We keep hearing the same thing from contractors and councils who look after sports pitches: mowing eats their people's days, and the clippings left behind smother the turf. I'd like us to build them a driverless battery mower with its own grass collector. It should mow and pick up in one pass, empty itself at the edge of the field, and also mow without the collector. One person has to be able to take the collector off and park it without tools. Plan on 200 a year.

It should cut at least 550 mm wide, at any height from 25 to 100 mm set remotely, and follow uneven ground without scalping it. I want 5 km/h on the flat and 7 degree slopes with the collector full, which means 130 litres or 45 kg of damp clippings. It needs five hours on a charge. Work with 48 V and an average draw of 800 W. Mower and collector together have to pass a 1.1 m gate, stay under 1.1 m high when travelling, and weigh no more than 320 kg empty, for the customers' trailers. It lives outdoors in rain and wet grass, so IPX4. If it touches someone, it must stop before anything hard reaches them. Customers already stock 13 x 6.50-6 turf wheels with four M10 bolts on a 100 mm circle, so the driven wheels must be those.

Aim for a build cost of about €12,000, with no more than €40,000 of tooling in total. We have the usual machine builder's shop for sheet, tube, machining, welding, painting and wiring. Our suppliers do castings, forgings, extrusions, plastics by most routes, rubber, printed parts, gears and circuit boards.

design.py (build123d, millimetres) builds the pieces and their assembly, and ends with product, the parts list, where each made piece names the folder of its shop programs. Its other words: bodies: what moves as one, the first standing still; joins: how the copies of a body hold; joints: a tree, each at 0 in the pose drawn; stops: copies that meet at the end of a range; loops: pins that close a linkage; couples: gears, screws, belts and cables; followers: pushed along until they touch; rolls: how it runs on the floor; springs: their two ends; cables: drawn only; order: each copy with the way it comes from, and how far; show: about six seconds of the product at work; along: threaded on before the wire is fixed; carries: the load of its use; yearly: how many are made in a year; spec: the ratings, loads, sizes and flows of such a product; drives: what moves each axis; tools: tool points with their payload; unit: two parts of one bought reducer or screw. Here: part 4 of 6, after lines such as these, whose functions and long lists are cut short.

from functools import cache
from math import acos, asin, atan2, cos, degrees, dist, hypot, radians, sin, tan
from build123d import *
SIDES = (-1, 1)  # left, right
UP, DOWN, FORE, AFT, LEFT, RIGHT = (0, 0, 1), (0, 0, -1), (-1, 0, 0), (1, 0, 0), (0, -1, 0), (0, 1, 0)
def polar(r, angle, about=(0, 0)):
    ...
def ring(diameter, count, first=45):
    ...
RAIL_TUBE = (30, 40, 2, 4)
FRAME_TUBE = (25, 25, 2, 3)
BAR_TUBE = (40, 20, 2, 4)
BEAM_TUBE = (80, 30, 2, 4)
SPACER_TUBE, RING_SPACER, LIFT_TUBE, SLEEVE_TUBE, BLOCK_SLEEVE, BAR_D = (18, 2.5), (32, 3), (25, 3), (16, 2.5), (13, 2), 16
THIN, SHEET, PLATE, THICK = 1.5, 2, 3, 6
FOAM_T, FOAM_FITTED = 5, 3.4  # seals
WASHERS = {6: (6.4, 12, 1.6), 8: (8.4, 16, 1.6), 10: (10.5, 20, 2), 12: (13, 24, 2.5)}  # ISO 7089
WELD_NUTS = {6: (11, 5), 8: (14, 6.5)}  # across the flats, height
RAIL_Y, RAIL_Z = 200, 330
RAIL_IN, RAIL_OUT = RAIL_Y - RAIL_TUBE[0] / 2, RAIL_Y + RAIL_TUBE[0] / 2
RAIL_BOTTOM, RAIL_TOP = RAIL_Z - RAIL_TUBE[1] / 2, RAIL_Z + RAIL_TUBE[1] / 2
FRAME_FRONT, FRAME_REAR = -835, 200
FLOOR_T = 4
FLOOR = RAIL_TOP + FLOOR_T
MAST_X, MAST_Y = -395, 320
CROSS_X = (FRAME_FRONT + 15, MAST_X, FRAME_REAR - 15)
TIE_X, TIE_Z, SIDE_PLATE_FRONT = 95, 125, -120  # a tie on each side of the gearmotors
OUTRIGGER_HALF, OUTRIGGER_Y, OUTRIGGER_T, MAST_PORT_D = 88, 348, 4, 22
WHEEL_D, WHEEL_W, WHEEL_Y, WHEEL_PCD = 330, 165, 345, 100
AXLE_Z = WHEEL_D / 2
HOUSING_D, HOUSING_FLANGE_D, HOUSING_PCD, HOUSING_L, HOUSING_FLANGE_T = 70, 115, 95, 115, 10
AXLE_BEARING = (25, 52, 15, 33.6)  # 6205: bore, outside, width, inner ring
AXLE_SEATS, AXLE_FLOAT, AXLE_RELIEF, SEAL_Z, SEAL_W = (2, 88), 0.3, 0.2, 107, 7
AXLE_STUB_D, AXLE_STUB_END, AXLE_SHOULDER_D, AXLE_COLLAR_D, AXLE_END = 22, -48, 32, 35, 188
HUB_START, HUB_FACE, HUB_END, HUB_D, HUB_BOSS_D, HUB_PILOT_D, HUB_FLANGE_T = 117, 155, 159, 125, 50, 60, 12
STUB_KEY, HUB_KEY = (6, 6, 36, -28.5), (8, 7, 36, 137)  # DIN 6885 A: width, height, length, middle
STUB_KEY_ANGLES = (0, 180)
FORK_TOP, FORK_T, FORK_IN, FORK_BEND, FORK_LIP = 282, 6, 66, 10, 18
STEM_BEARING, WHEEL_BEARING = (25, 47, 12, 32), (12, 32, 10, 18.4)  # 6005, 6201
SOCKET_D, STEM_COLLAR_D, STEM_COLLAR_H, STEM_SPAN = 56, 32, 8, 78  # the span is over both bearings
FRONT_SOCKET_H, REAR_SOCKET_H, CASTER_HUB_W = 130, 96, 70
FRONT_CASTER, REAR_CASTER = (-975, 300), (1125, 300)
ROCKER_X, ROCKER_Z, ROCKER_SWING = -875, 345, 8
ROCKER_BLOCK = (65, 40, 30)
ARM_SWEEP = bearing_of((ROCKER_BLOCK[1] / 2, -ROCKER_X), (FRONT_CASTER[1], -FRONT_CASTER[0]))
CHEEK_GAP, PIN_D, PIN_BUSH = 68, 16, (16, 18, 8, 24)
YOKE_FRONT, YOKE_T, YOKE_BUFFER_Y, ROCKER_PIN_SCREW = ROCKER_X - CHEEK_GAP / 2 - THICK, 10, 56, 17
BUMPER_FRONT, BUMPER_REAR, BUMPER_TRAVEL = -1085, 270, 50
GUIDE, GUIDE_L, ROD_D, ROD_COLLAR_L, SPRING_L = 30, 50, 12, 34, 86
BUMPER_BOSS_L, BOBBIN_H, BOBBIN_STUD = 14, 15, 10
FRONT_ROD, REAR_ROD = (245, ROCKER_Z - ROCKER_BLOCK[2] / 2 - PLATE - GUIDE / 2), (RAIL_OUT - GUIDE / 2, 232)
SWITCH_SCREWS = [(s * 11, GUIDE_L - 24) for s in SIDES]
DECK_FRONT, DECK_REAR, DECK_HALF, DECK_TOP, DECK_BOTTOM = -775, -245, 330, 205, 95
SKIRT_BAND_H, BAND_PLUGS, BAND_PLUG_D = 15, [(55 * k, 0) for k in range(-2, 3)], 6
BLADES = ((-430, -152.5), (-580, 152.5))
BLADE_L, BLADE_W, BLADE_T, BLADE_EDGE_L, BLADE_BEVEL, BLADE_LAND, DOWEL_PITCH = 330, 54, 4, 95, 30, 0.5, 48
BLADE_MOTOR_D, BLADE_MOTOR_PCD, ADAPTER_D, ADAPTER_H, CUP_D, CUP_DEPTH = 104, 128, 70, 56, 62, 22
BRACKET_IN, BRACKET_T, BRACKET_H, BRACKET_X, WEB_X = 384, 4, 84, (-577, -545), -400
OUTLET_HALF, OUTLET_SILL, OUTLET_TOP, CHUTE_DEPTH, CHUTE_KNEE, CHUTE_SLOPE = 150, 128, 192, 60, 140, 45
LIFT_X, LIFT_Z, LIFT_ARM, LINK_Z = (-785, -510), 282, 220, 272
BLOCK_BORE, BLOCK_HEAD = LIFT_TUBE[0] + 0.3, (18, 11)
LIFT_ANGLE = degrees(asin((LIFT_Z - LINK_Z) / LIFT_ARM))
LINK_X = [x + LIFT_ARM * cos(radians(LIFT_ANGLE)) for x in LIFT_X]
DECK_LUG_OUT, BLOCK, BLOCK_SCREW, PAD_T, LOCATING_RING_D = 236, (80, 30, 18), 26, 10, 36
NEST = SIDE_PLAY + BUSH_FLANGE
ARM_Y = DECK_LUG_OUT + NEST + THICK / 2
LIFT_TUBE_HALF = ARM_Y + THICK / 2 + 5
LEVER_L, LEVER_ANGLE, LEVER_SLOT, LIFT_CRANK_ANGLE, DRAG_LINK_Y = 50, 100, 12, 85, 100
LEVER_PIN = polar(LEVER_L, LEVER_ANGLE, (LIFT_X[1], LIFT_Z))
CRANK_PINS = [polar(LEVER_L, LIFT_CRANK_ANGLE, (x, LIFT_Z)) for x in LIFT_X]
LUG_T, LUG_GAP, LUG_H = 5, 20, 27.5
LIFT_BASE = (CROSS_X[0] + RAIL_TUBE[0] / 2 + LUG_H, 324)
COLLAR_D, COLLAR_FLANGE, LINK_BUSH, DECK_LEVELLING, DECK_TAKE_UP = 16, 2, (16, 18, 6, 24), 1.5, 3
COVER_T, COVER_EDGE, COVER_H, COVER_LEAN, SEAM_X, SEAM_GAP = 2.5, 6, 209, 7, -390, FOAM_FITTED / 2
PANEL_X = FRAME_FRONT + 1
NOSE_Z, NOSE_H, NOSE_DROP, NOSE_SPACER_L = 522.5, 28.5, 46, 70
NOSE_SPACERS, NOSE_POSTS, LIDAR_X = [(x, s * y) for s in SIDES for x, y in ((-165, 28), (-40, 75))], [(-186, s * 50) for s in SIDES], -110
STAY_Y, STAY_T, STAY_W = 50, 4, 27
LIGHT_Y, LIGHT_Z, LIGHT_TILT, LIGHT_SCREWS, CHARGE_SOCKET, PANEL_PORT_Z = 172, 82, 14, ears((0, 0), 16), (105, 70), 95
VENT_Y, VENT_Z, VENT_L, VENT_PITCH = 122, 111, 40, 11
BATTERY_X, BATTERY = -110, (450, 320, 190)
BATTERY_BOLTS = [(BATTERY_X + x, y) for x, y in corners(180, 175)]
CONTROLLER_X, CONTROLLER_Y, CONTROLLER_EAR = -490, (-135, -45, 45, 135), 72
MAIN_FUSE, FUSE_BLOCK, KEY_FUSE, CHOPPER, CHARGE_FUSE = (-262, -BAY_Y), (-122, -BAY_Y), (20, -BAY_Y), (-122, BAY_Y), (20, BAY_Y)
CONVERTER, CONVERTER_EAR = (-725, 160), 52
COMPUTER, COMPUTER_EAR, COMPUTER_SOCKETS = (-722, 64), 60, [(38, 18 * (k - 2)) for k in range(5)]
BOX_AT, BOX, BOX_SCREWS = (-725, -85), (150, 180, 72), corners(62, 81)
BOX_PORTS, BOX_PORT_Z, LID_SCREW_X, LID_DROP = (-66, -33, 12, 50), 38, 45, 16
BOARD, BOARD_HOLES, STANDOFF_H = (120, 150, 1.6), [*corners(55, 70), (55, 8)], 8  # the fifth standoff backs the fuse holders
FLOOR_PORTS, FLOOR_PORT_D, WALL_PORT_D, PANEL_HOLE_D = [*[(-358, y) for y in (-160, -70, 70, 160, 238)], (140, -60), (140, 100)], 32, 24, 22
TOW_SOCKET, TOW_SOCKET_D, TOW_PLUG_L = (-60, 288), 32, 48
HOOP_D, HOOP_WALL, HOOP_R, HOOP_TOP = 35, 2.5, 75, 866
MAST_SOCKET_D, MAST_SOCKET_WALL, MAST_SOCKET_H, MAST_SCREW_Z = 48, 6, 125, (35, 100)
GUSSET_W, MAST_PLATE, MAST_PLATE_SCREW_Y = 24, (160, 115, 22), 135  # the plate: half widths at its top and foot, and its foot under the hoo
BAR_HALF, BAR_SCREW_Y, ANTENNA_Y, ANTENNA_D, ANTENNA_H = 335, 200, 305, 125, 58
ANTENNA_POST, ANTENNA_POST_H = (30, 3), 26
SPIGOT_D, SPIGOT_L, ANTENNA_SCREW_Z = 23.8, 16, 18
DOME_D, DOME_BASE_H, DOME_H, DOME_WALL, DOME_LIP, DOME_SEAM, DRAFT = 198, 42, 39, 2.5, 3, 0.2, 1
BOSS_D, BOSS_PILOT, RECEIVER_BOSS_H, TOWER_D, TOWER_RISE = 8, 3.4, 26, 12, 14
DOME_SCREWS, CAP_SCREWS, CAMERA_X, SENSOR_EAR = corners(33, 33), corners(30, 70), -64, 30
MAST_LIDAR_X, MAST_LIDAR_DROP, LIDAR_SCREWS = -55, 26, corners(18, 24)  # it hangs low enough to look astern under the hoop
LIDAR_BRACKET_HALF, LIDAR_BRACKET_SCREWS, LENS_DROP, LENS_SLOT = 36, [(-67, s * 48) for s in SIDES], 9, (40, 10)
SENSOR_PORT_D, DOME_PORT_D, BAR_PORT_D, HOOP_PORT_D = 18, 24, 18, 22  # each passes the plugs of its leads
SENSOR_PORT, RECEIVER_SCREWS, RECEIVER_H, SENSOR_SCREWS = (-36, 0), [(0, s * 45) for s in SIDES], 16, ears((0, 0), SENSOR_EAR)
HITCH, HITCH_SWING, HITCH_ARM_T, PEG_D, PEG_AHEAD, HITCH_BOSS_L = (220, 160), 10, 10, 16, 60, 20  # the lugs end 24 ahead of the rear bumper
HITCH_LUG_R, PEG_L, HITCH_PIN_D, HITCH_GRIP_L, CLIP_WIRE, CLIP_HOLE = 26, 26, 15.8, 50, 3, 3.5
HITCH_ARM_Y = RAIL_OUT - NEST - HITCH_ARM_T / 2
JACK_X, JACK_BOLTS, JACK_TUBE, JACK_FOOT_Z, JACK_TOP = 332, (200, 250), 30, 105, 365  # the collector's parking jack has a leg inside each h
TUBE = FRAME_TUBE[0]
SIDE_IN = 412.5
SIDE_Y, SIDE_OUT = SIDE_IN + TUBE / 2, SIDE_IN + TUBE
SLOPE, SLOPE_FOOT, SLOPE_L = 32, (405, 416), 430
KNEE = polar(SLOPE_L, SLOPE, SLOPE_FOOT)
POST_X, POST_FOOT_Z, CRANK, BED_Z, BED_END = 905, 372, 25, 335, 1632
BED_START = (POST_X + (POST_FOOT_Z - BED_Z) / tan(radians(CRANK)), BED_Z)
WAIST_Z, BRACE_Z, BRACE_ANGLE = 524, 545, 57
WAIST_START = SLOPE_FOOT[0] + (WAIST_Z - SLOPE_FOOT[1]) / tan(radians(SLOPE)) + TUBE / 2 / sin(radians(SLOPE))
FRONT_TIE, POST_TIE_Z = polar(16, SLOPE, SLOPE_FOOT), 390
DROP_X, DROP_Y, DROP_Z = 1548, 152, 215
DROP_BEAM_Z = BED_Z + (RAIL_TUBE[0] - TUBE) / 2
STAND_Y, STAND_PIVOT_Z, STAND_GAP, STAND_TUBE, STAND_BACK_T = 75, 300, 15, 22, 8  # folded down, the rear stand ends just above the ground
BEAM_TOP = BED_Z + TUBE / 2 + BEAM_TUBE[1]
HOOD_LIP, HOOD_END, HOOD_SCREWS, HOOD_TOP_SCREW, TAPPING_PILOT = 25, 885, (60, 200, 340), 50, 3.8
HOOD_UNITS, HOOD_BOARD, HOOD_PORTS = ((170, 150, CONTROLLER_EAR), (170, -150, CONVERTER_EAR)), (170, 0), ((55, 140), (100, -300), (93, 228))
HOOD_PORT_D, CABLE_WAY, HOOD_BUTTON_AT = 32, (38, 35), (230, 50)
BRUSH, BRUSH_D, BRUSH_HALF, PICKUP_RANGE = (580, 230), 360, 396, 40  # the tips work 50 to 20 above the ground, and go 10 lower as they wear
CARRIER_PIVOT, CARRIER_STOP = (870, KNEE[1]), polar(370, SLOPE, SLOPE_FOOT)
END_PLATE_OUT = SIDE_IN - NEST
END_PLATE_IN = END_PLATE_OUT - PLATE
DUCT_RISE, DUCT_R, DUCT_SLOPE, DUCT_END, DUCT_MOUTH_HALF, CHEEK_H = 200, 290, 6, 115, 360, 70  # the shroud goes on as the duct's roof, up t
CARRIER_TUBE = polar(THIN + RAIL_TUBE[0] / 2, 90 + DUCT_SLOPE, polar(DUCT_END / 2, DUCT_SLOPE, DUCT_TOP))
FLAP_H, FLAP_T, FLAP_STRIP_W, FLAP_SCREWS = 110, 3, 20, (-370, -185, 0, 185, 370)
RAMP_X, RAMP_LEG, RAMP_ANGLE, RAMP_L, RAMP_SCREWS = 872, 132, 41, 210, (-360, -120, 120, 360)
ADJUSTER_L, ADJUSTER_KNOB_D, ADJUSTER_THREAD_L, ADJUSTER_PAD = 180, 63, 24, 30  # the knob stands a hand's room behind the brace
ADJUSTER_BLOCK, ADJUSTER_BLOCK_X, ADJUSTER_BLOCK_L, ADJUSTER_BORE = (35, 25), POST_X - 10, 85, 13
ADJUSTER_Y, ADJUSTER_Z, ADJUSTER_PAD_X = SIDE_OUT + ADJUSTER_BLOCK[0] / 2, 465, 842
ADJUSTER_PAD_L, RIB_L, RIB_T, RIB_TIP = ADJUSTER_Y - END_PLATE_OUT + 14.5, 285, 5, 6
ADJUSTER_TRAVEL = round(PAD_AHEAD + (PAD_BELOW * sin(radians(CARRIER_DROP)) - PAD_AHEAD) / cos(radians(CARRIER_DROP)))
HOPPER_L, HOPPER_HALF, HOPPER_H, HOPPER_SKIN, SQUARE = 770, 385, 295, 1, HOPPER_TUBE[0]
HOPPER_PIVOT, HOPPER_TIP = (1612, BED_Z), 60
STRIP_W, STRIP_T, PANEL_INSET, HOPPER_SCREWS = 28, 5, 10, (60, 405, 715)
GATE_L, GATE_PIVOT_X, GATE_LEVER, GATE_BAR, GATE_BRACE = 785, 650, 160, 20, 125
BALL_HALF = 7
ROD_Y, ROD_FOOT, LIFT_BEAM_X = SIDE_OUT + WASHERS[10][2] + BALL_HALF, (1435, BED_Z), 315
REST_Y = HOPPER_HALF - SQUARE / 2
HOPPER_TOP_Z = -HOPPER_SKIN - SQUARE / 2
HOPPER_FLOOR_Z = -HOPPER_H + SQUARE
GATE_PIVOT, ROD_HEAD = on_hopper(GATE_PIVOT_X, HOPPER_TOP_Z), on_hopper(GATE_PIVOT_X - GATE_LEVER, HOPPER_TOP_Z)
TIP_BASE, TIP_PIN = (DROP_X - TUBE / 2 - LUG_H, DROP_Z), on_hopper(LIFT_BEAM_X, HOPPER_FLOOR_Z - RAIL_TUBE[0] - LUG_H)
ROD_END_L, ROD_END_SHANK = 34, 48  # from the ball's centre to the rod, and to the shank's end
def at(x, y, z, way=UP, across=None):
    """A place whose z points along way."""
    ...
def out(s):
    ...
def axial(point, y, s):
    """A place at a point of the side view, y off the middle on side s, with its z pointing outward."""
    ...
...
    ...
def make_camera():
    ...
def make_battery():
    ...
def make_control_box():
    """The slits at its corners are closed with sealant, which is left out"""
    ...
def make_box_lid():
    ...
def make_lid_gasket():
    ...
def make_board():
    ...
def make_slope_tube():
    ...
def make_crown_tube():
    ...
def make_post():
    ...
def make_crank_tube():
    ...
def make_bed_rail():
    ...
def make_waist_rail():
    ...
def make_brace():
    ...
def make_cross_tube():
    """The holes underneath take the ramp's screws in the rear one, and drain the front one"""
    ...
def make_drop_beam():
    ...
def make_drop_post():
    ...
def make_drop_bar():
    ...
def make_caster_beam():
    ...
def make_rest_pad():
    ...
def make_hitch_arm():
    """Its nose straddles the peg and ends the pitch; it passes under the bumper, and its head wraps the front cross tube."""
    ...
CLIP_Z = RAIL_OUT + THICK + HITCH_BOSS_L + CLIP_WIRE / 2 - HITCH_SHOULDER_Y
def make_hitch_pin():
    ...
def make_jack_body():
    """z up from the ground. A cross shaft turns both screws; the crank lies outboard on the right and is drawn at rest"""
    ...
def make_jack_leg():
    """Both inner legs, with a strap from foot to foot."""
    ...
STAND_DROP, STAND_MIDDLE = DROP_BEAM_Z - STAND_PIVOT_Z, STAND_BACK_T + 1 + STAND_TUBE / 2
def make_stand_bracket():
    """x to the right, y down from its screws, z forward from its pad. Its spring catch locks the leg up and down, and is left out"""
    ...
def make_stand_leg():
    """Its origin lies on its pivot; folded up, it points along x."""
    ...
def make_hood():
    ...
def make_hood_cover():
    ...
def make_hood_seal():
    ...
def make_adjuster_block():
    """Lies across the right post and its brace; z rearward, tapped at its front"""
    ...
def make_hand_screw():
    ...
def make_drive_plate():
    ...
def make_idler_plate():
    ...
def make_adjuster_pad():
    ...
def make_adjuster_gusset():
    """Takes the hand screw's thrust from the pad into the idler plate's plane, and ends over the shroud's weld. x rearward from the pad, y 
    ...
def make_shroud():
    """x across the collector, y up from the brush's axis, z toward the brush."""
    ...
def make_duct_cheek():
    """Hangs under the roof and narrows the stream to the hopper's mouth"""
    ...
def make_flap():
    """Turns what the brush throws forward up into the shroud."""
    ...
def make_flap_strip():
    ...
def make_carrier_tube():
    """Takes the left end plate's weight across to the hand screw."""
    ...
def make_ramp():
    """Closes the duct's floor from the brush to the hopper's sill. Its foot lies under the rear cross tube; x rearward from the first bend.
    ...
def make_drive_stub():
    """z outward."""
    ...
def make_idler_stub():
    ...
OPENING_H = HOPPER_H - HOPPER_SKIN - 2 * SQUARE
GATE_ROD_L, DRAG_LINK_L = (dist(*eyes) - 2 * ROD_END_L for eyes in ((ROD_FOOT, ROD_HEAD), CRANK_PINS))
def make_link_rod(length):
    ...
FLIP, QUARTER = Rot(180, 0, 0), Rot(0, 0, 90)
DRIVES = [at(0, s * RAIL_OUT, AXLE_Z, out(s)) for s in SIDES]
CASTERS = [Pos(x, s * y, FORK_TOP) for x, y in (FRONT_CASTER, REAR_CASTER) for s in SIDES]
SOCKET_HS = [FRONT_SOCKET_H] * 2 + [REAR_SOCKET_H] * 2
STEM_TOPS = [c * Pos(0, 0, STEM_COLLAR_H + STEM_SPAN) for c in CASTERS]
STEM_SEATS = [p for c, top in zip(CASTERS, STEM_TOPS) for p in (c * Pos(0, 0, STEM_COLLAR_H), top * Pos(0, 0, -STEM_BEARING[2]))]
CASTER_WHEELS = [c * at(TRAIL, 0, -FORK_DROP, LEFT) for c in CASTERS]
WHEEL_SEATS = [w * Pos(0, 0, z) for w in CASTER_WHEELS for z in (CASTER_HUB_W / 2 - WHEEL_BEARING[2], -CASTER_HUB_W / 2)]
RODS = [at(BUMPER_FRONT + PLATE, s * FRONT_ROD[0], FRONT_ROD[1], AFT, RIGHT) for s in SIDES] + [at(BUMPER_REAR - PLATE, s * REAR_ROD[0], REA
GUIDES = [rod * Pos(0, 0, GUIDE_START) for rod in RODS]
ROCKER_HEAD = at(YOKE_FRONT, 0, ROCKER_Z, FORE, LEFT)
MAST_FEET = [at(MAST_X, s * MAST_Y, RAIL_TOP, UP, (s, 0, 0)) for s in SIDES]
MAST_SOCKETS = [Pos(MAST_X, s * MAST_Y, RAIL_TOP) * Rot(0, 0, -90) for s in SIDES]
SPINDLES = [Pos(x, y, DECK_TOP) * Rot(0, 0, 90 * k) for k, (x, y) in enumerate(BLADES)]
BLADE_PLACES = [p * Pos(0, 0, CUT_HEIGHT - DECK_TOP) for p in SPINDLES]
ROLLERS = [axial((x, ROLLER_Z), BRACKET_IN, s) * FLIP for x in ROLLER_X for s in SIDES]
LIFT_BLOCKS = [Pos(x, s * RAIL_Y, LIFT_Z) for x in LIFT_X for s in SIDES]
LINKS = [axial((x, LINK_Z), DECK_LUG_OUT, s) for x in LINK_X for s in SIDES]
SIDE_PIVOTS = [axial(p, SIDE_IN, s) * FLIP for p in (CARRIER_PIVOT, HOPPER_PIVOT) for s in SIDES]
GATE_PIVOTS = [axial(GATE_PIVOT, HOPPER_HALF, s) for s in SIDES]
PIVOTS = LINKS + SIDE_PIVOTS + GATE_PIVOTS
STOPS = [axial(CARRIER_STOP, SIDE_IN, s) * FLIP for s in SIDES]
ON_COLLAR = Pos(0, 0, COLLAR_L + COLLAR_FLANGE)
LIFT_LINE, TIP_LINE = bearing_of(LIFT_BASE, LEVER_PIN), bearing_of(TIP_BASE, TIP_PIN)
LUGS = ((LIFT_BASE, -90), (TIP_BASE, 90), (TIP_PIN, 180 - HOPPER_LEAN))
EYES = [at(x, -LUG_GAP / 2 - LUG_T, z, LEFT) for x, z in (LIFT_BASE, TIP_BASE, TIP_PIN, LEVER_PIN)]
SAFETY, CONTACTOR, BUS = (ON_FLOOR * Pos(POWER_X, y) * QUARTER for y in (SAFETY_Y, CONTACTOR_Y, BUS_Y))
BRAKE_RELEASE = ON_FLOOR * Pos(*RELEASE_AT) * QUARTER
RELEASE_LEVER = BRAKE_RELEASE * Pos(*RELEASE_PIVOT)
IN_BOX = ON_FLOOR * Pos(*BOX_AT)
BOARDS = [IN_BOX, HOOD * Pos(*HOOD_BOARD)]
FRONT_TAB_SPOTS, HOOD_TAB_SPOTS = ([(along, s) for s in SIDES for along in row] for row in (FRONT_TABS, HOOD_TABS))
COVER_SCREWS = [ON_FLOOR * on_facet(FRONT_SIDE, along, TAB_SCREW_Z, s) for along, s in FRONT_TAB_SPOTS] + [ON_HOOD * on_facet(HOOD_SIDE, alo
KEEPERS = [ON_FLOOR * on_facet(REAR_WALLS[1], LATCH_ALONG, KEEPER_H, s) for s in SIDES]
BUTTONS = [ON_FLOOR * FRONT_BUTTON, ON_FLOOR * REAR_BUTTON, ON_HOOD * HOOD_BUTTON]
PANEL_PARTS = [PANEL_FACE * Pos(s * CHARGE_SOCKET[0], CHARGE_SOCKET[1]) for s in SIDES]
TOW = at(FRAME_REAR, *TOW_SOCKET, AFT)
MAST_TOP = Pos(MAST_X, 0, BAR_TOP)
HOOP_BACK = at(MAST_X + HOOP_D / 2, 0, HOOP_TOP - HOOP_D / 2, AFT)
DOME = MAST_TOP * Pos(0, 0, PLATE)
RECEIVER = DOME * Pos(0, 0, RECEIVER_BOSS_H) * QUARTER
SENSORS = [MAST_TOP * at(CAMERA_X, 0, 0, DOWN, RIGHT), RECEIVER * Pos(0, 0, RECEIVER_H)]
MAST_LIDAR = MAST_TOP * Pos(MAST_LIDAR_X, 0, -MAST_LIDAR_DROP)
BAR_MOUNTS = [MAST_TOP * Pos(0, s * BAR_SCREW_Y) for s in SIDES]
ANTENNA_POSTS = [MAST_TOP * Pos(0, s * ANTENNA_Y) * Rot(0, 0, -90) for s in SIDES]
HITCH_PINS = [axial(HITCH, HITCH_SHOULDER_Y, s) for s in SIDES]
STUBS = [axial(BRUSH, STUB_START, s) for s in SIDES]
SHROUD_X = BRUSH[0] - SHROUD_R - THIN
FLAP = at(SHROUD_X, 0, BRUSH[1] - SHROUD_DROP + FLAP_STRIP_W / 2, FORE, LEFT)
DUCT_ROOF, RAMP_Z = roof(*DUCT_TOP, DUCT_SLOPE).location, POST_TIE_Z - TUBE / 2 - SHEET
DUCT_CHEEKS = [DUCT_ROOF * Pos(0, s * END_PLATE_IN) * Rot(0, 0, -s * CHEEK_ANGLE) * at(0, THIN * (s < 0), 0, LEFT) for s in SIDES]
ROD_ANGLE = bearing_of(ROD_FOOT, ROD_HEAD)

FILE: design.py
ROD_EYES = [member(p, s * ROD_Y, a) for s in SIDES for p, a in ((ROD_FOOT, ROD_ANGLE), (ROD_HEAD, ROD_ANGLE + 180))]
DRAG_EYES = [member(p, DRAG_LINK_Y, a) for p, a in zip(CRANK_PINS, (0, 180))]
ROD_ENDS = ROD_EYES + DRAG_EYES
STRIP_ZS = [HOPPER_FLOOR_Z + STRIP_W / 2, HOPPER_FLOOR_Z + OPENING_H - STRIP_W / 2]
HOPPER_ZS, HOPPER_XS = (HOPPER_FLOOR_Z - SQUARE / 2, HOPPER_TOP_Z), (SQUARE / 2, HOPPER_L - SQUARE / 2)
PANEL_IN = HOPPER_HALF - PANEL_INSET
FRAME_ENDS = [*[member(SLOPE_FOOT, s * SIDE_Y, SLOPE + 180) for s in SIDES], *[member((BED_END, BED_Z), s * SIDE_Y, 0) for s in SIDES], *[at(DROP_X, s * DROP_Y, DROP_Z - TUBE / 2, DOWN) for s in SIDES]]
STAND = at(DROP_X - RAIL_TUBE[1] / 2 - PAD_T, STAND_Y, DROP_BEAM_Z, FORE)
STAND_PIVOT = STAND * Pos(0, STAND_DROP, STAND_MIDDLE)
GATE_FACE = HOPPER * at(GATE_L, 0, -HOPPER_H / 2, FORE, LEFT)

if __name__ == "__main__":
    assembly = Compound(children=[
        # mower frame
        *[at(FRAME_FRONT, s * RAIL_Y, RAIL_Z, AFT) * make_rail() for s in SIDES],  # Rail
        *[at(x, -RAIL_IN, RAIL_Z, RIGHT) * make_cross_member() for x in CROSS_X],  # Cross member
        *[at(x, s * RAIL_Y, RAIL_Z, way) * make_tube_plug(RAIL_TUBE) for s in SIDES for x, way in ((FRAME_FRONT, FORE), (FRAME_REAR, AFT))],  # Rail plug
        *[at(s * TIE_X, -RAIL_OUT, TIE_Z, RIGHT) * make_tie_tube() for s in SIDES],  # Tie tube
        Pos(0, 0, RAIL_TOP) * make_floor(),  # Floor-1
        *[upright((0, AXLE_Z), s * (RAIL_OUT + THICK / 2), THICK) * make_side_plate() for s in SIDES],  # Side plate
        *[axial(HITCH, RAIL_OUT + THICK, s) * make_hitch_boss() for s in SIDES],  # Hitch boss
        *[axial((HITCH[0] - PEG_AHEAD, HITCH[1]), RAIL_OUT + THICK + 3 - PEG_L, s) * make_hitch_peg() for s in SIDES],  # Hitch peg
        TOW * Pos(0, 0, -PLATE) * make_plug_bracket(),  # Plug bracket-1
        *[foot * Pos(0, 0, -OUTRIGGER_T) * make_outrigger() for foot in MAST_FEET],  # Outrigger
        *[foot * make_grommet(MAST_PORT_D, OUTRIGGER_T, membrane=False) for foot in MAST_FEET],  # Mast grommet
        *[p * make_mast_socket() for p in MAST_SOCKETS],  # Mast socket
        *[foot * at(OUTRIGGER_T / 2, -MAST_SOCKET_D / 2, 0, FORE, LEFT) * make_mast_gusset() for foot in MAST_FEET],  # Mast gusset

        *[block * Pos(0, 0, BLOCK[2]) * make_lift_pad() for block in LIFT_BLOCKS],  # Lift pad
        *[upright(p, s * (LUG_GAP + LUG_T) / 2, LUG_T, angle) * make_actuator_lug() for p, angle in LUGS for s in SIDES],  # Actuator lug
        Pos(ROCKER_X, 0, RAIL_BOTTOM - YOKE_T) * make_yoke_base(),  # Yoke base-1
        *[at(x, 0, ROCKER_Z, AFT) * make_yoke_cheek() for x in (YOKE_FRONT, ROCKER_X + CHEEK_GAP / 2)],  # Yoke cheek
        *[ON_FLOOR * under_facet(FRONT_SIDE, along, s) * make_cover_tab() for along, s in FRONT_TAB_SPOTS],  # Cover tab
        *[ON_FLOOR * under_facet(REAR_WALLS[0], REAR_TAB, s) * make_cover_tab() for s in SIDES],  # Cover tab
        *[ON_HOOD * under_facet(HOOD_SIDE, along, s) * make_cover_tab() for along, s in HOOD_TAB_SPOTS],  # Cover tab
        *[p * at(0, 0, -COVER_T - PLATE, DOWN) * make_clinch_nut(5) for p in COVER_SCREWS],  # Tab nut
        PANEL_FACE * make_front_panel(),  # Front panel-1
        *[upright((PANEL_X, FLOOR), s * STAY_Y, STAY_T) * make_nose_stay() for s in SIDES],  # Nose stay
        # wheel drives
        *[d * make_reducer_housing() for d in DRIVES],  # Reducer housing
        *[d * make_reducer_output() for d in DRIVES],  # Reducer output
        *[d * make_wheel_stator() for d in DRIVES],  # Wheel motor stator
        *[d * make_wheel_rotor() for d in DRIVES],  # Wheel motor rotor
        *[d * make_wheel_brake() for d in DRIVES],  # Wheel brake
        *[d * make_wheel_encoder() for d in DRIVES],  # Wheel encoder
        *[d * make_axle_housing() for d in DRIVES],  # Axle housing
        *[d * Pos(*p, THICK + HOUSING_FLANGE_T) * make_ring(*WASHERS[8]) for d in DRIVES for p in ring(HOUSING_PCD, 4)],  # Housing washer
        *[d * Pos(*p, THICK + HOUSING_FLANGE_T + WASHERS[8][2]) * make_socket_screw(8, 30) for d in DRIVES for p in ring(HOUSING_PCD, 4)],  # Housing screw
        *[d * Pos(0, 0, z) * make_inner_ring(AXLE_BEARING) for d in DRIVES for z in AXLE_SEATS],  # Axle bearing inner
        *[d * Pos(0, 0, z) * make_outer_ring(AXLE_BEARING) for d in DRIVES for z in AXLE_SEATS],  # Axle bearing outer
        *[d * Pos(0, 0, SEAL_Z) * make_ring(AXLE_COLLAR_D + 0.02, AXLE_BEARING[1] + 0.1, SEAL_W) for d in DRIVES],  # Axle seal
        *[d * make_axle() for d in DRIVES],  # Axle
        *[d * Pos(0, 0, AXLE_SEATS[0] + AXLE_BEARING[2]) * make_spacer(*AXLE_SPACER) for d in DRIVES],  # Axle spacer
        *[d * at(0, 0, AXLE_SEATS[0], DOWN) * make_bearing_nut() for d in DRIVES],  # Bearing nut
        *[d * Rot(0, 0, angle) * keyed(STUB_KEY, AXLE_STUB_D) * make_key(*STUB_KEY[:3]) for d in DRIVES for angle in STUB_KEY_ANGLES],  # Reducer key
        *[d * keyed(HUB_KEY, AXLE_BEARING[0]) * make_key(*HUB_KEY[:3]) for d in DRIVES],  # Hub key
        *[d * make_hub() for d in DRIVES],  # Hub
        *[d * Pos(0, 0, HUB_END) * make_ring(17, 40, 6) for d in DRIVES],  # Hub washer
        *[d * Pos(0, 0, HUB_END + 6) * make_nut(16) for d in DRIVES],  # Hub nut
        *[d * Pos(0, 0, WHEEL_Y - RAIL_OUT) * make_drive_rim() for d in DRIVES],  # Drive rim
        *[d * Pos(0, 0, WHEEL_Y - RAIL_OUT) * make_drive_tyre() for d in DRIVES],  # Drive tyre
        *[d * Pos(*p, HUB_FACE + 3) * make_hex_bolt(10, 16) for d in DRIVES for p in ring(WHEEL_PCD, 4)],  # Wheel bolt
        # front axle
        at(ROCKER_X, 0, ROCKER_Z, AFT) * make_rocker_block(),  # Rocker block-1
        *[at(ROCKER_X, s * ROCKER_BLOCK[1] / 2, ROCKER_Z, (*polar(1, s * (90 + ARM_SWEEP)), 0), (*polar(-1, s * ARM_SWEEP), 0)) * make_axle_arm() for s in SIDES],  # Axle arm
        *[Pos(ROCKER_X, 0, ROCKER_Z + z) * make_axle_plate() for z in (-ROCKER_BLOCK[2] / 2 - PLATE, ROCKER_BLOCK[2] / 2)],  # Axle plate
        *[at(ROCKER_X + s * ROCKER_BLOCK[0] / 2, 0, ROCKER_Z, (s, 0, 0)) * make_flanged_bush(PIN_BUSH) for s in SIDES],  # Pin bush
        *[axial(HITCH, HITCH_ARM_Y + HITCH_ARM_T / 2, s) * make_flanged_bush(PIN_BUSH) for s in SIDES],  # Pin bush
        ROCKER_HEAD * make_rocker_pin(),  # Rocker pin-1
        ROCKER_HEAD * Pos(0, ROCKER_PIN_SCREW, THICK) * make_socket_screw(6, 12),  # Rocker pin screw-1
        *[Pos(ROCKER_X - 5, s * YOKE_BUFFER_Y, RAIL_BOTTOM) * make_buffer() for s in SIDES],  # Buffer
        *[Pos(REAR_CASTER[0], s * REST_Y, BEAM_TOP + PAD_T) * make_buffer() for s in SIDES],  # Buffer
        # casters
        *[c * Pos(0, 0, STEM_COLLAR_H) * make_socket(*FRONT_SOCKET) for c in CASTERS[:2]],  # Front socket
        *[c * Pos(0, 0, STEM_COLLAR_H) * make_socket(*REAR_SOCKET) for c in CASTERS[2:]],  # Rear socket
        *[Pos(x, s * y, z) * make_socket_sleeve() for (x, y), z in zip((FRONT_CASTER, REAR_CASTER), SLEEVE_ZS) for s in SIDES],  # Socket sleeve
        *[c * make_stem() for c in CASTERS],  # Stem
        *[c * make_fork() for c in CASTERS],  # Fork
        *[p * make_inner_ring(STEM_BEARING) for p in STEM_SEATS],  # Stem bearing inner
        *[p * make_outer_ring(STEM_BEARING) for p in STEM_SEATS],  # Stem bearing outer
        *[p * Pos(0, 0, STEM_BEARING[2]) * make_spacer(*STEM_SPACER) for p in STEM_SEATS[::2]],  # Stem spacer
        *[p * make_bearing_nut() for p in STEM_TOPS],  # Bearing nut
        *[c * Pos(0, 0, STEM_COLLAR_H + h) * make_round_plug(STEM_BEARING[1], SOCKET_D, 10) for c, h in zip(CASTERS, SOCKET_HS)],  # Socket cap
        *[w * make_caster_rim() for w in CASTER_WHEELS],  # Caster rim
        *[w * make_caster_tyre() for w in CASTER_WHEELS],  # Caster tyre
        *[p * make_inner_ring(WHEEL_BEARING) for p in WHEEL_SEATS],  # Wheel bearing inner
        *[p * make_outer_ring(WHEEL_BEARING) for p in WHEEL_SEATS],  # Wheel bearing outer
        *[w * Pos(0, 0, WHEEL_BEARING[2] - CASTER_HUB_W / 2) * make_spacer(*HUB_SPACER) for w in CASTER_WHEELS],  # Hub spacer
        *[w * Pos(0, 0, z) * make_wheel_spacer() for w in CASTER_WHEELS for z in (CASTER_HUB_W / 2, -FORK_IN)],  # Wheel spacer
        *[w * Pos(0, 0, FORK_IN + FORK_T) * make_hex_bolt(12, 160) for w in CASTER_WHEELS],  # Caster bolt
        *[w * FLIP * Pos(0, 0, FORK_IN + FORK_T) * make_nut(12) for w in CASTER_WHEELS],  # Caster nut
        # bumpers
        at(BUMPER_FRONT, 0, FRONT_ROD[1], AFT, RIGHT) * make_front_bumper(),  # Front bumper-1
        at(BUMPER_REAR, 0, REAR_ROD[1], FORE, LEFT) * make_rear_bumper(),  # Rear bumper-1
        *[rod * make_bumper_boss() for rod in RODS],  # Bumper boss
        *[rod * Pos(0, 0, BUMPER_BOSS_L) * make_bobbin() for rod in RODS],  # Bobbin
        *[rod * make_bumper_rod() for rod in RODS],  # Bumper rod
        *[rod * Pos(0, 0, ROD_COLLAR_L) * make_spring() for rod in RODS],  # Bumper spring
        *[g * make_guide() for g in GUIDES],  # Guide
        *[g * make_ring(ROD_D + 0.06, ROD_D + 2, GUIDE_L) for g in GUIDES],  # Guide bush
        *[g * Pos(0, 0, GUIDE_L) * make_e_clip(9, 18.5, 1.1) for g in GUIDES],  # Rod clip
        *[g * make_bumper_switch() for g in GUIDES],  # Bumper switch
        *[g * at(x, -GUIDE / 2 - 6, z, LEFT) * make_socket_screw(3, 12) for g in GUIDES for x, z in SWITCH_SCREWS],  # Switch screw
        # deck
        Pos(0, 0, DECK_TOP - PLATE) * make_deck_top(),  # Deck top-1
        at(DECK_FRONT, 0, SKIRT_Z, AFT, RIGHT) * make_front_skirt(),  # Front skirt-1
        at(DECK_FRONT - PLATE, 0, DECK_BOTTOM + SKIRT_BAND_H / 2, AFT, RIGHT) * make_skirt_band(),  # Skirt band-1
        at(DECK_REAR, 0, SKIRT_Z, FORE, LEFT) * make_rear_skirt(),  # Rear skirt-1
        at(DECK_REAR + CHUTE_DEPTH + PLATE, 0, CHUTE_KNEE, FORE, LEFT) * make_chute(),  # Chute-1
        *[upright((DECK_REAR, 0), s * (OUTLET_HALF + PLATE / 2), PLATE) * make_chute_cheek() for s in SIDES],  # Chute cheek
        *[at(BRACKET_X[0], s * (BRACKET_IN + BRACKET_T), DECK_TOP - BRACKET_H / 2, out(-s), FORE) * make_front_bracket() for s in SIDES],  # Front roller bracket
        *[at(BRACKET_X[1], s * (BRACKET_IN + BRACKET_T), DECK_TOP - BRACKET_H / 2, out(-s), AFT) * make_rear_bracket() for s in SIDES],  # Rear roller bracket
        *[at(WEB_X - BRACKET_T, s * DECK_HALF, DECK_TOP - BRACKET_H / 2, AFT, out(s)) * make_bracket_web() for s in SIDES],  # Bracket web
        *[upright((LINK_X[0], LINK_Z), s * (DECK_LUG_OUT - THICK / 2), THICK) * make_front_deck_lug() for s in SIDES],  # Front deck lug
        *[upright((LINK_X[1], LINK_Z), s * (DECK_LUG_OUT - THICK / 2), THICK) * make_deck_lug() for s in SIDES],  # Deck lug
        *[r * Pos(0, 0, 1) * make_roller() for r in ROLLERS],  # Anti-scalp wheel
        *[r * make_roller_axle() for r in ROLLERS],  # Roller axle
        *[r * FLIP * Pos(0, 0, BRACKET_T) * make_hex_bolt(10, 20) for r in ROLLERS],  # Roller bolt
        *[Pos(*p, DECK_TOP) * make_blade_stator() for p in BLADES],  # Blade motor stator
        *[p * make_blade_rotor() for p in SPINDLES],  # Blade motor rotor
        *[p * at(*spot, -PLATE, DOWN) * make_socket_screw(8, 12) for p in SPINDLES for spot in ring(BLADE_MOTOR_PCD, 4)],  # Blade motor screw
        *[p * keyed(BLADE_KEY, 20) * make_key(*BLADE_KEY[:3]) for p in SPINDLES],  # Blade key
        *[p * Pos(0, 0, BLADE_T) * make_blade_adapter() for p in BLADE_PLACES],  # Blade adapter
        *[p * Pos(*spot) * make_dowel() for p in BLADE_PLACES for spot in DOWELS],  # Blade dowel
        *[p * make_blade() for p in BLADE_PLACES],  # Blade
        *[p * FLIP * make_ring(10.5, 23, 2.5) for p in BLADE_PLACES],  # Blade washer
        *[p * FLIP * Pos(0, 0, 2.5) * make_hex_bolt(10, 25) for p in BLADE_PLACES],  # Blade bolt
        # deck lift, pivots and actuators
        *[at(x, -LIFT_TUBE_HALF, LIFT_Z, RIGHT) * make_lift_tube() for x in LIFT_X],  # Lift tube
        *[upright((x, LIFT_Z), s * ARM_Y, THICK, -LIFT_ANGLE) * make_lift_arm() for x in LIFT_X for s in SIDES],  # Lift arm
        *[upright((LIFT_X[1], LIFT_Z), s * (LUG_GAP + LUG_T - 0.5) / 2, LUG_T, LEVER_ANGLE) * make_lift_lever() for s in SIDES],  # Lift lever
        *[upright((x, LIFT_Z), DRAG_LINK_Y - BALL_HALF - THICK / 2, THICK, LIFT_CRANK_ANGLE) * make_lift_crank() for x in LIFT_X],  # Lift crank
        *[upright((x, LIFT_Z), s * (BLOCK[1] / 2 + 1 + PLATE / 2) - RAIL_Y, PLATE) * make_locating_ring() for x in LIFT_X for s in SIDES],  # Locating ring
        DRAG_EYES[0] * Pos(0, 0, ROD_END_L) * make_link_rod(DRAG_LINK_L),  # Drag link-1
        *[axial(p, DRAG_LINK_Y + BALL_HALF, 1) * make_hex_bolt(10, 35) for p in CRANK_PINS],  # Crank bolt
        *[axial(p, DRAG_LINK_Y - BALL_HALF - THICK, 1) * FLIP * make_nut(10) for p in CRANK_PINS],  # Crank nut
        *[block * turn * make_bearing_half() for turn in (Location(), FLIP) for block in LIFT_BLOCKS],  # Bearing half
        *[block * at(s * BLOCK_SCREW, 0, BLOCK_HEAD[1] - BLOCK[2], DOWN) * make_ring(*WASHERS[8]) for block in LIFT_BLOCKS for s in SIDES],  # Block washer
        *[block * at(s * BLOCK_SCREW, 0, BLOCK_HEAD[1] - BLOCK[2] - WASHERS[8][2], DOWN) * make_socket_screw(8, 35) for block in LIFT_BLOCKS for s in SIDES],  # Block screw
        *[block * at(s * BLOCK_SCREW, 0, BLOCK[2], DOWN) * make_sleeve(BLOCK_SLEEVE, 2 * BLOCK[2] - BLOCK_HEAD[1]) for block in LIFT_BLOCKS for s in SIDES],  # Block sleeve
        *[axial((x, LIFT_Z), LIFT_TUBE_HALF, s) * make_round_plug(LIFT_TUBE[0] - 2 * LIFT_TUBE[1], LIFT_TUBE[0], 10) for s in SIDES for x in LIFT_X],  # Lift tube plug
        *[axial(p, SIDE_IN, s) * make_sleeve(SLEEVE_TUBE, TUBE) for s in SIDES for p in (CARRIER_STOP, CARRIER_PIVOT, ROD_FOOT, HOPPER_PIVOT)],  # Frame sleeve
        *[p * FLIP * make_sleeve(SLEEVE_TUBE, SQUARE) for p in GATE_PIVOTS],  # Hopper sleeve
        *[p * make_pivot_collar() for p in PIVOTS + STOPS],  # Pivot collar
        *[p * Pos(0, 0, NEST) * FLIP * make_flanged_bush(LINK_BUSH) for p in PIVOTS],  # Pivot bush
        *[p * ON_COLLAR * make_hex_bolt(10, 35) for p in LINKS],  # Link bolt
        *[p * FLIP * Pos(0, 0, TUBE) * make_hex_bolt(10, 55) for p in SIDE_PIVOTS + STOPS],  # Pivot bolt
        *[p * ON_COLLAR * make_hex_bolt(10, 50) for p in GATE_PIVOTS],  # Gate bolt
        *[p * FLIP * Pos(0, 0, THICK) * make_nut(10) for p in LINKS],  # Pivot nut
        *[p * ON_COLLAR * make_nut(10) for p in SIDE_PIVOTS],  # Pivot nut
        *[p * FLIP * Pos(0, 0, SQUARE) * make_nut(10) for p in GATE_PIVOTS],  # Pivot nut
        *[p * ON_COLLAR * make_nut(10) for p in STOPS],  # Pivot nut
        member(LIFT_BASE, 0, LIFT_LINE) * make_actuator_case(200),  # Lift actuator case-1
        member(LEVER_PIN, 0, LIFT_LINE) * make_actuator_rod(130),  # Lift actuator rod-1
        member(TIP_BASE, 0, TIP_LINE) * make_actuator_case(310),  # Tipping actuator case-1
        member(TIP_PIN, 0, TIP_LINE) * make_actuator_rod(275),  # Tipping actuator rod-1
        *[p * make_shoulder_screw() for p in EYES],  # Eye screw
        *[p * FLIP * Pos(0, 0, LUG_GAP + 2 * LUG_T) * make_nut(8) for p in EYES],  # Eye nut
        # electrics
        ON_FLOOR * Pos(BATTERY_X, 0) * make_battery(),  # Battery-1
        *[ON_FLOOR * Pos(*p, 4) * make_socket_screw(8, 16) for p in BATTERY_BOLTS],  # Battery screw
        *[at(*p, RAIL_TOP, DOWN) * make_weld_nut(8) for p in BATTERY_BOLTS],  # Battery nut
        *[ON_FLOOR * Pos(CONTROLLER_X, y) * make_controller() for y in CONTROLLER_Y],  # Motor controller
        ON_HOOD * Pos(*HOOD_UNITS[0][:2]) * make_controller(),  # Motor controller-5
        ON_FLOOR * Pos(*MAIN_FUSE) * make_fuse(),  # Main fuse-1
        ON_FLOOR * Pos(*KEY_FUSE) * make_fuse(),  # Key fuse-1
        ON_FLOOR * Pos(*CHARGE_FUSE) * make_fuse(),  # Charge fuse-1
        ON_FLOOR * Pos(*FUSE_BLOCK) * make_fuse_block(),  # Fuse block-1
        ON_FLOOR * Pos(*CHOPPER) * make_chopper(),  # Brake chopper-1
        SAFETY * make_safety_controller(),  # Safety controller-1
        CONTACTOR * make_contactor(),  # Contactor-1
        BUS * make_bus_block(),  # Bus block-1
        BRAKE_RELEASE * make_release_base(),  # Release base-1
        RELEASE_LEVER * make_release_lever(),  # Release lever-1
        ON_FLOOR * Pos(*CONVERTER) * make_converter(),  # Converter-1
        ON_HOOD * Pos(*HOOD_UNITS[1][:2]) * make_converter(),  # Converter-2
        *[ON_FLOOR * Pos(*p, 3) * make_socket_screw(4, 8) for p in UNIT_THREADS],  # Unit screw
        *[ON_FLOOR * Pos(*p, THIN) * make_socket_screw(4, 6) for p in BOX_THREADS],  # Box screw
        *[ON_FLOOR * Pos(*p, 3) * make_socket_screw(4, 8) for p in LATCH_THREADS],  # Latch screw
        IN_BOX * make_control_box(),  # Control box-1
        ON_FLOOR * Pos(*COMPUTER) * make_computer(),  # Navigation computer-1
        IN_BOX * Pos(0, 0, BOX[2]) * FLIP * make_box_lid(),  # Box lid-1
        IN_BOX * Pos(0, 0, BOX[2] - THIN - FOAM_T) * make_lid_gasket(),  # Lid gasket-1
        *[IN_BOX * axial((x * LID_SCREW_X, BOX[2] - 10), BOX[1] / 2 + THIN, s) * make_tapping_screw(3.5, 9.5) for s in SIDES for x in SIDES],  # Lid screw
        *[b * Pos(*p) * make_ring(3, 4.2, STANDOFF_H) for b in BOARDS for p in BOARD_HOLES],  # Standoff
        *[b * Pos(0, 0, STANDOFF_H) * make_board() for b in BOARDS],  # Control board
        *[b * Pos(*p, STANDOFF_H + BOARD[2]) * make_socket_screw(3, 6) for b in BOARDS for p in BOARD_HOLES],  # Board screw
        *[ON_FLOOR * Pos(*p) * make_grommet(FLOOR_PORT_D, FLOOR_T) for p in FLOOR_PORTS],  # Floor grommet
        *[IN_BOX * at(BOX[0] / 2, y, BOX_PORT_Z, AFT) * make_grommet(WALL_PORT_D, THIN) for y in BOX_PORTS],  # Wall grommet
        *[ON_HOOD * Pos(*p) * make_grommet(HOOD_PORT_D, THIN) for p in HOOD_PORTS],  # Hood grommet
        PANEL_FACE * Pos(0, PANEL_PORT_Z) * make_grommet(WALL_PORT_D, SHEET),  # Panel grommet-1
        PANEL_PARTS[0] * make_panel_socket(22, 14),  # Charge socket-1
        PANEL_PARTS[1] * make_key_switch(),  # Key switch-1
        TOW * make_panel_socket(TOW_SOCKET_D, TOW_PLUG_L),  # Collector plug-1
        TOW * FLIP * Pos(0, 0, PLATE) * make_ring(TOW_SOCKET_D, 40, 6),  # Plug nut-1
        *[p * make_stop_button() for p in BUTTONS],  # Stop button
        *[p * FLIP * Pos(0, 0, t) * make_ring(22, 29, 5) for p, t in zip([*PANEL_PARTS, *BUTTONS], (SHEET, SHEET, COVER_T, COVER_T, COVER_T))],  # Panel nut
        *[p * make_light() for p in LIGHTS],  # Light
        *[p * Pos(*spot, 2) * make_button_screw(4, 8) for p in LIGHTS for spot in LIGHT_SCREWS],  # Light screw
        # covers and nose
        ON_FLOOR * make_floor_seal(),  # Floor seal-1
        at(PANEL_X + SHEET, 0, FLOOR, AFT) * make_panel_seal(),  # Panel seal-1
        *[at(PANEL_X + SHEET, s * VENT_Y, FLOOR + VENT_Z, AFT) * make_vent_membrane() for s in SIDES],  # Vent membrane
        ON_FLOOR * make_front_cover(),  # Front cover-1
        ON_FLOOR * make_seam_seal(),  # Seam seal-1
        ON_FLOOR * make_rear_cover(),  # Rear cover-1
        *[p * make_button_screw(5, 8) for p in COVER_SCREWS],  # Cover screw
        *[p * make_keeper() for p in KEEPERS],  # Latch keeper
        *[p * at(*spot, -COVER_T, DOWN) * make_button_screw(4, 12) for p in KEEPERS for spot in KEEPER_SCREWS],  # Keeper screw
        *[ON_FLOOR * latch_foot(s) * make_latch() for s in SIDES],  # Cover latch
        NOSE * make_nose_bracket(),  # Nose bracket-1
        NOSE * make_nose_cap(),  # Nose cap-1
        *[NOSE * Pos(*p, SHEET - NOSE_DROP) * make_hex_spacer() for p in NOSE_SPACERS],  # Cap spacer
        *[NOSE * Pos(*p, NOSE_H) * make_button_screw(4, 10) for p in NOSE_SPACERS],  # Cap screw
        *[NOSE * Pos(*p, -NOSE_DROP) * make_guard_post() for p in NOSE_POSTS],  # Guard post
        *[NOSE * Pos(*p, SHEET - NOSE_DROP) * make_socket_screw(5, 12) for p in NOSE_POSTS],  # Guard post screw
        NOSE * at(LIDAR_X, 0, -NOSE_DROP, DOWN) * make_lidar(),  # Lidar-1
        *[NOSE * Pos(LIDAR_X + x, y, SHEET - NOSE_DROP) * make_socket_screw(3, 6) for x, y in LIDAR_SCREWS],  # Lidar screw
        # mast
        Pos(MAST_X, 0, RAIL_TOP) * make_hoop(),  # Hoop-1

        *[p * at(0, -HOOP_D / 2 - 8, z, LEFT) * make_set_screw(6, 8) for p in MAST_SOCKETS for z in MAST_SCREW_Z],  # Mast screw
        *[HOOP_BACK * Pos(s * MAST_PLATE_SCREW_Y, 0) * make_weld_nut(6) for s in SIDES],  # Mast plate nut
        HOOP_BACK * Pos(0, 0, WELD_NUTS[6][1]) * make_mast_plate(),  # Mast plate-1
        *[HOOP_BACK * Pos(s * MAST_PLATE_SCREW_Y, 0, WELD_NUTS[6][1] + PLATE) * make_hex_bolt(6, 10) for s in SIDES],  # Mast plate screw
        at(MAST_X, -BAR_HALF, HOOP_TOP + BAR_TUBE[1] / 2, RIGHT) * make_top_bar(),  # Top bar-1
        *[axial((MAST_X, HOOP_TOP + BAR_TUBE[1] / 2), BAR_HALF, s) * make_tube_plug(BAR_TUBE) for s in SIDES],  # Bar plug
        *[p * make_antenna_post() for p in ANTENNA_POSTS],  # Antenna post
        *[p * at(0, -SPIGOT_D / 2 - 5, ANTENNA_SCREW_Z, LEFT) * make_set_screw(5, 5) for p in ANTENNA_POSTS],  # Antenna screw
        *[p * Pos(0, 0, ANTENNA_POST_H) * make_antenna() for p in ANTENNA_POSTS],  # Antenna
        MAST_TOP * make_dome_plate(),  # Dome plate-1
        *[p * make_grommet(BAR_PORT_D, BAR_TUBE[2]) for p in (MAST_TOP * Pos(0, 0, BAR_TUBE[2] - BAR_TUBE[1]), *ANTENNA_POSTS)],  # Bar grommet
        DOME * make_grommet(DOME_PORT_D, PLATE + BAR_TUBE[2]),  # Dome grommet-1
        MAST_TOP * at(*SENSOR_PORT, 0, DOWN) * make_grommet(SENSOR_PORT_D, PLATE),  # Sensor grommet-1
        DOME * make_dome_base(),  # Dome base-1
        DOME * Pos(0, 0, DOME_BASE_H + DOME_SEAM) * make_dome(),  # Dome-1
        RECEIVER * make_receiver(),  # Receiver-1
        *[DOME * Pos(*p, RECEIVER_BOSS_H + 3) * make_tapping_screw(4.2, 13) for p in RECEIVER_SCREWS],  # Receiver screw
        *[DOME * at(*p, DOME_BASE_H + TOWER_RISE - DOME_WALL, DOWN) * make_tapping_screw(4.2, 13) for p in CAP_SCREWS],  # Dome screw
        *[MAST_TOP * at(*p, 0, DOWN) * make_tapping_screw(4.2, 13) for p in DOME_SCREWS],  # Dome base screw
        SENSORS[0] * make_camera(),  # Camera-1
        SENSORS[1] * make_imu(),  # Inertial unit-1
        *[p * Pos(*spot, 3) * make_socket_screw(4, 8) for p in SENSORS for spot in SENSOR_SCREWS],  # Sensor screw
        MAST_LIDAR * make_lidar_bracket(),  # Lidar bracket-1
        MAST_LIDAR * FLIP * make_lidar(),  # Lidar-2
        *[MAST_LIDAR * Pos(*p, SHEET) * make_socket_screw(3, 6) for p in LIDAR_SCREWS],  # Lidar screw
        *[MAST_TOP * at(*p, -SHEET, DOWN) * make_socket_screw(4, 8) for p in LIDAR_BRACKET_SCREWS],  # Sensor screw
        *[p * make_weld_nut(6) for p in BAR_MOUNTS],  # Mast plate nut
        *[p * Pos(0, 0, WELD_NUTS[6][1]) * make_hex_bolt(6, 10) for p in BAR_MOUNTS],  # Mast plate screw
        # collector frame
        *[member(SLOPE_FOOT, s * SIDE_Y, SLOPE) * make_slope_tube() for s in SIDES],  # Slope tube
        *[member(KNEE, s * SIDE_Y, 0) * make_crown_tube() for s in SIDES],  # Crown tube
        *[member((POST_X, KNEE[1]), s * SIDE_Y, -90) * make_post() for s in SIDES],  # Post
        *[member((POST_X, POST_FOOT_Z), s * SIDE_Y, -CRANK) * make_crank_tube() for s in SIDES],  # Crank tube
        *[member(BED_START, s * SIDE_Y, 0) * make_bed_rail() for s in SIDES],  # Bed rail
        *[member((WAIST_START, WAIST_Z), s * SIDE_Y, 0) * make_waist_rail() for s in SIDES],  # Waist rail
        *[member((POST_X + TUBE / 2, BRACE_Z), s * SIDE_Y, -BRACE_ANGLE) * make_brace() for s in SIDES],  # Brace
        *[at(x, SIDE_IN, z, LEFT) * Rot(0, 0, angle) * make_cross_tube() for x, z, angle in ((*FRONT_TIE, SLOPE), (POST_X, POST_TIE_Z, 0))],  # Cross tube
        at(DROP_X, SIDE_IN, DROP_BEAM_Z, LEFT, UP) * make_drop_beam(),  # Drop beam-1
        *[Pos(DROP_X, s * DROP_Y, DROP_Z - TUBE / 2) * make_drop_post() for s in SIDES],  # Drop post
        at(DROP_X, TUBE / 2 - DROP_Y, DROP_Z, RIGHT) * make_drop_bar(),  # Drop bar-1
        at(REAR_CASTER[0], -SIDE_OUT, BEAM_TOP - BEAM_TUBE[1] / 2, RIGHT) * make_caster_beam(),  # Caster beam-1
        *[axial((REAR_CASTER[0], BEAM_TOP - BEAM_TUBE[1] / 2), SIDE_OUT, s) * make_tube_plug(BEAM_TUBE) for s in SIDES],  # Beam plug
        *[p * make_tube_plug(FRAME_TUBE) for p in FRAME_ENDS],  # Frame plug
        *[Pos(REAR_CASTER[0], s * REST_Y, BEAM_TOP) * make_rest_pad() for s in SIDES],  # Rest pad
        *[upright(HITCH, s * HITCH_ARM_Y, HITCH_ARM_T) * make_hitch_arm() for s in SIDES],  # Hitch arm
        *[p * make_hitch_pin() for p in HITCH_PINS],  # Hitch pin
        *[p * Pos(0, 0, CLIP_Z) * make_spring_cotter() for p in HITCH_PINS],  # Hitch clip
        Pos(JACK_X, 0) * make_jack_body(),  # Jack body-1
        Pos(JACK_X, 0) * make_jack_leg(),  # Jack leg-1
        *[axial((JACK_X, z), HITCH_ARM_Y + HITCH_ARM_T / 2, s) * make_socket_screw(8, 20) for s in SIDES for z in JACK_BOLTS],  # Jack screw
        STAND * Pos(0, 0, -PAD_T) * make_lift_pad(),  # Lift pad-5
        STAND * make_stand_bracket(),  # Stand bracket-1
        STAND_PIVOT * make_stand_leg(),  # Stand leg-1
        *[STAND * Pos(s * BLOCK_SCREW, 0, STAND_BACK_T) * make_socket_screw(8, 16) for s in SIDES],  # Stand screw
        at(ADJUSTER_BLOCK_X, ADJUSTER_Y, ADJUSTER_Z, AFT) * make_adjuster_block(),  # Adjuster block-1
        at(ADJUSTER_PAD_X + ADJUSTER_L, ADJUSTER_Y, ADJUSTER_Z, AFT) * make_hand_screw(),  # Hand screw-1
        at(ADJUSTER_BLOCK_X - ADJUSTER_TRAVEL, ADJUSTER_Y, ADJUSTER_Z, FORE) * make_nut(12),  # Stop nut-1
        HOOD * make_hood(),  # Hood-1
        ON_HOOD * make_hood_seal(),  # Hood seal-1
        ON_HOOD * make_hood_cover(),  # Hood cover-1
        *[ON_HOOD * Pos(x, s * SIDE_Y) * make_tapping_screw(4.8, 13) for s in SIDES for x in HOOD_SCREWS],  # Hood screw
        *[Pos(KNEE[0] + HOOD_TOP_SCREW, s * SIDE_Y, KNEE[1] + TUBE / 2 + THIN) * make_tapping_screw(4.8, 13) for s in SIDES],  # Hood screw
        *[HOOD * at(x + s * ear, y, 0, DOWN) * make_clinch_nut(4) for x, y, ear in HOOD_UNITS for s in SIDES],  # Clinch nut
        *[NOSE * at(*p, -NOSE_DROP, DOWN) * make_clinch_nut(4) for p in NOSE_SPACERS],  # Clinch nut
        *[DOME * Pos(CAMERA_X, s * SENSOR_EAR) * make_clinch_nut(4) for s in SIDES],  # Clinch nut
        *[p * at(*spot, -SHEET, DOWN) * make_clinch_nut(4) for p in LIGHTS for spot in LIGHT_SCREWS],  # Clinch nut
        *[DOME * Pos(*p) * make_clinch_nut(4) for p in LIDAR_BRACKET_SCREWS],  # Clinch nut
        *[ON_HOOD * Pos(x + s * ear, y, 3) * make_socket_screw(4, 8) for x, y, ear in HOOD_UNITS for s in SIDES],  # Hood unit screw
        # brush carrier and brush
        upright(BRUSH, -END_PLATE_IN - PLATE / 2, PLATE) * make_drive_plate(),  # Drive plate-1
        upright(BRUSH, END_PLATE_IN + PLATE / 2, PLATE) * make_idler_plate(),  # Idler plate-1
        axial((ADJUSTER_PAD_X - ADJUSTER_PAD / 2, ADJUSTER_Z), END_PLATE_OUT, 1) * make_adjuster_pad(),  # Adjuster pad-1
        Pos(ADJUSTER_PAD_X - ADJUSTER_PAD, END_PLATE_OUT, ADJUSTER_Z - RIB_T / 2) * make_adjuster_gusset(),  # Adjuster gusset-1
        axial(CARRIER_TUBE, -END_PLATE_IN, -1) * Rot(0, 0, DUCT_SLOPE - 90) * make_carrier_tube(),  # Carrier tube-1
        at(SHROUD_X, 0, BRUSH[1], AFT) * make_shroud(),  # Shroud-1
        *[p * make_duct_cheek() for p in DUCT_CHEEKS],  # Duct cheek
        FLAP * make_flap(),  # Flap-1
        FLAP * Pos(0, 0, FLAP_T) * make_flap_strip(),  # Flap strip-1
        *[FLAP * at(x, 0, -THIN, DOWN) * make_button_screw(5, 16) for x in FLAP_SCREWS],  # Flap screw
        *[FLAP * Pos(x, 0, FLAP_T + SHEET) * make_nut(5) for x in FLAP_SCREWS],  # Flap nut
        Pos(RAMP_X, 0, RAMP_Z) * make_ramp(),  # Ramp-1
        *[at(POST_X, y, RAMP_Z, DOWN) * make_tapping_screw(4.8, 13) for y in RAMP_SCREWS],  # Ramp screw
        STUBS[0] * make_drive_stub(),  # Drive stub-1
        STUBS[1] * make_idler_stub(),  # Idler stub-1
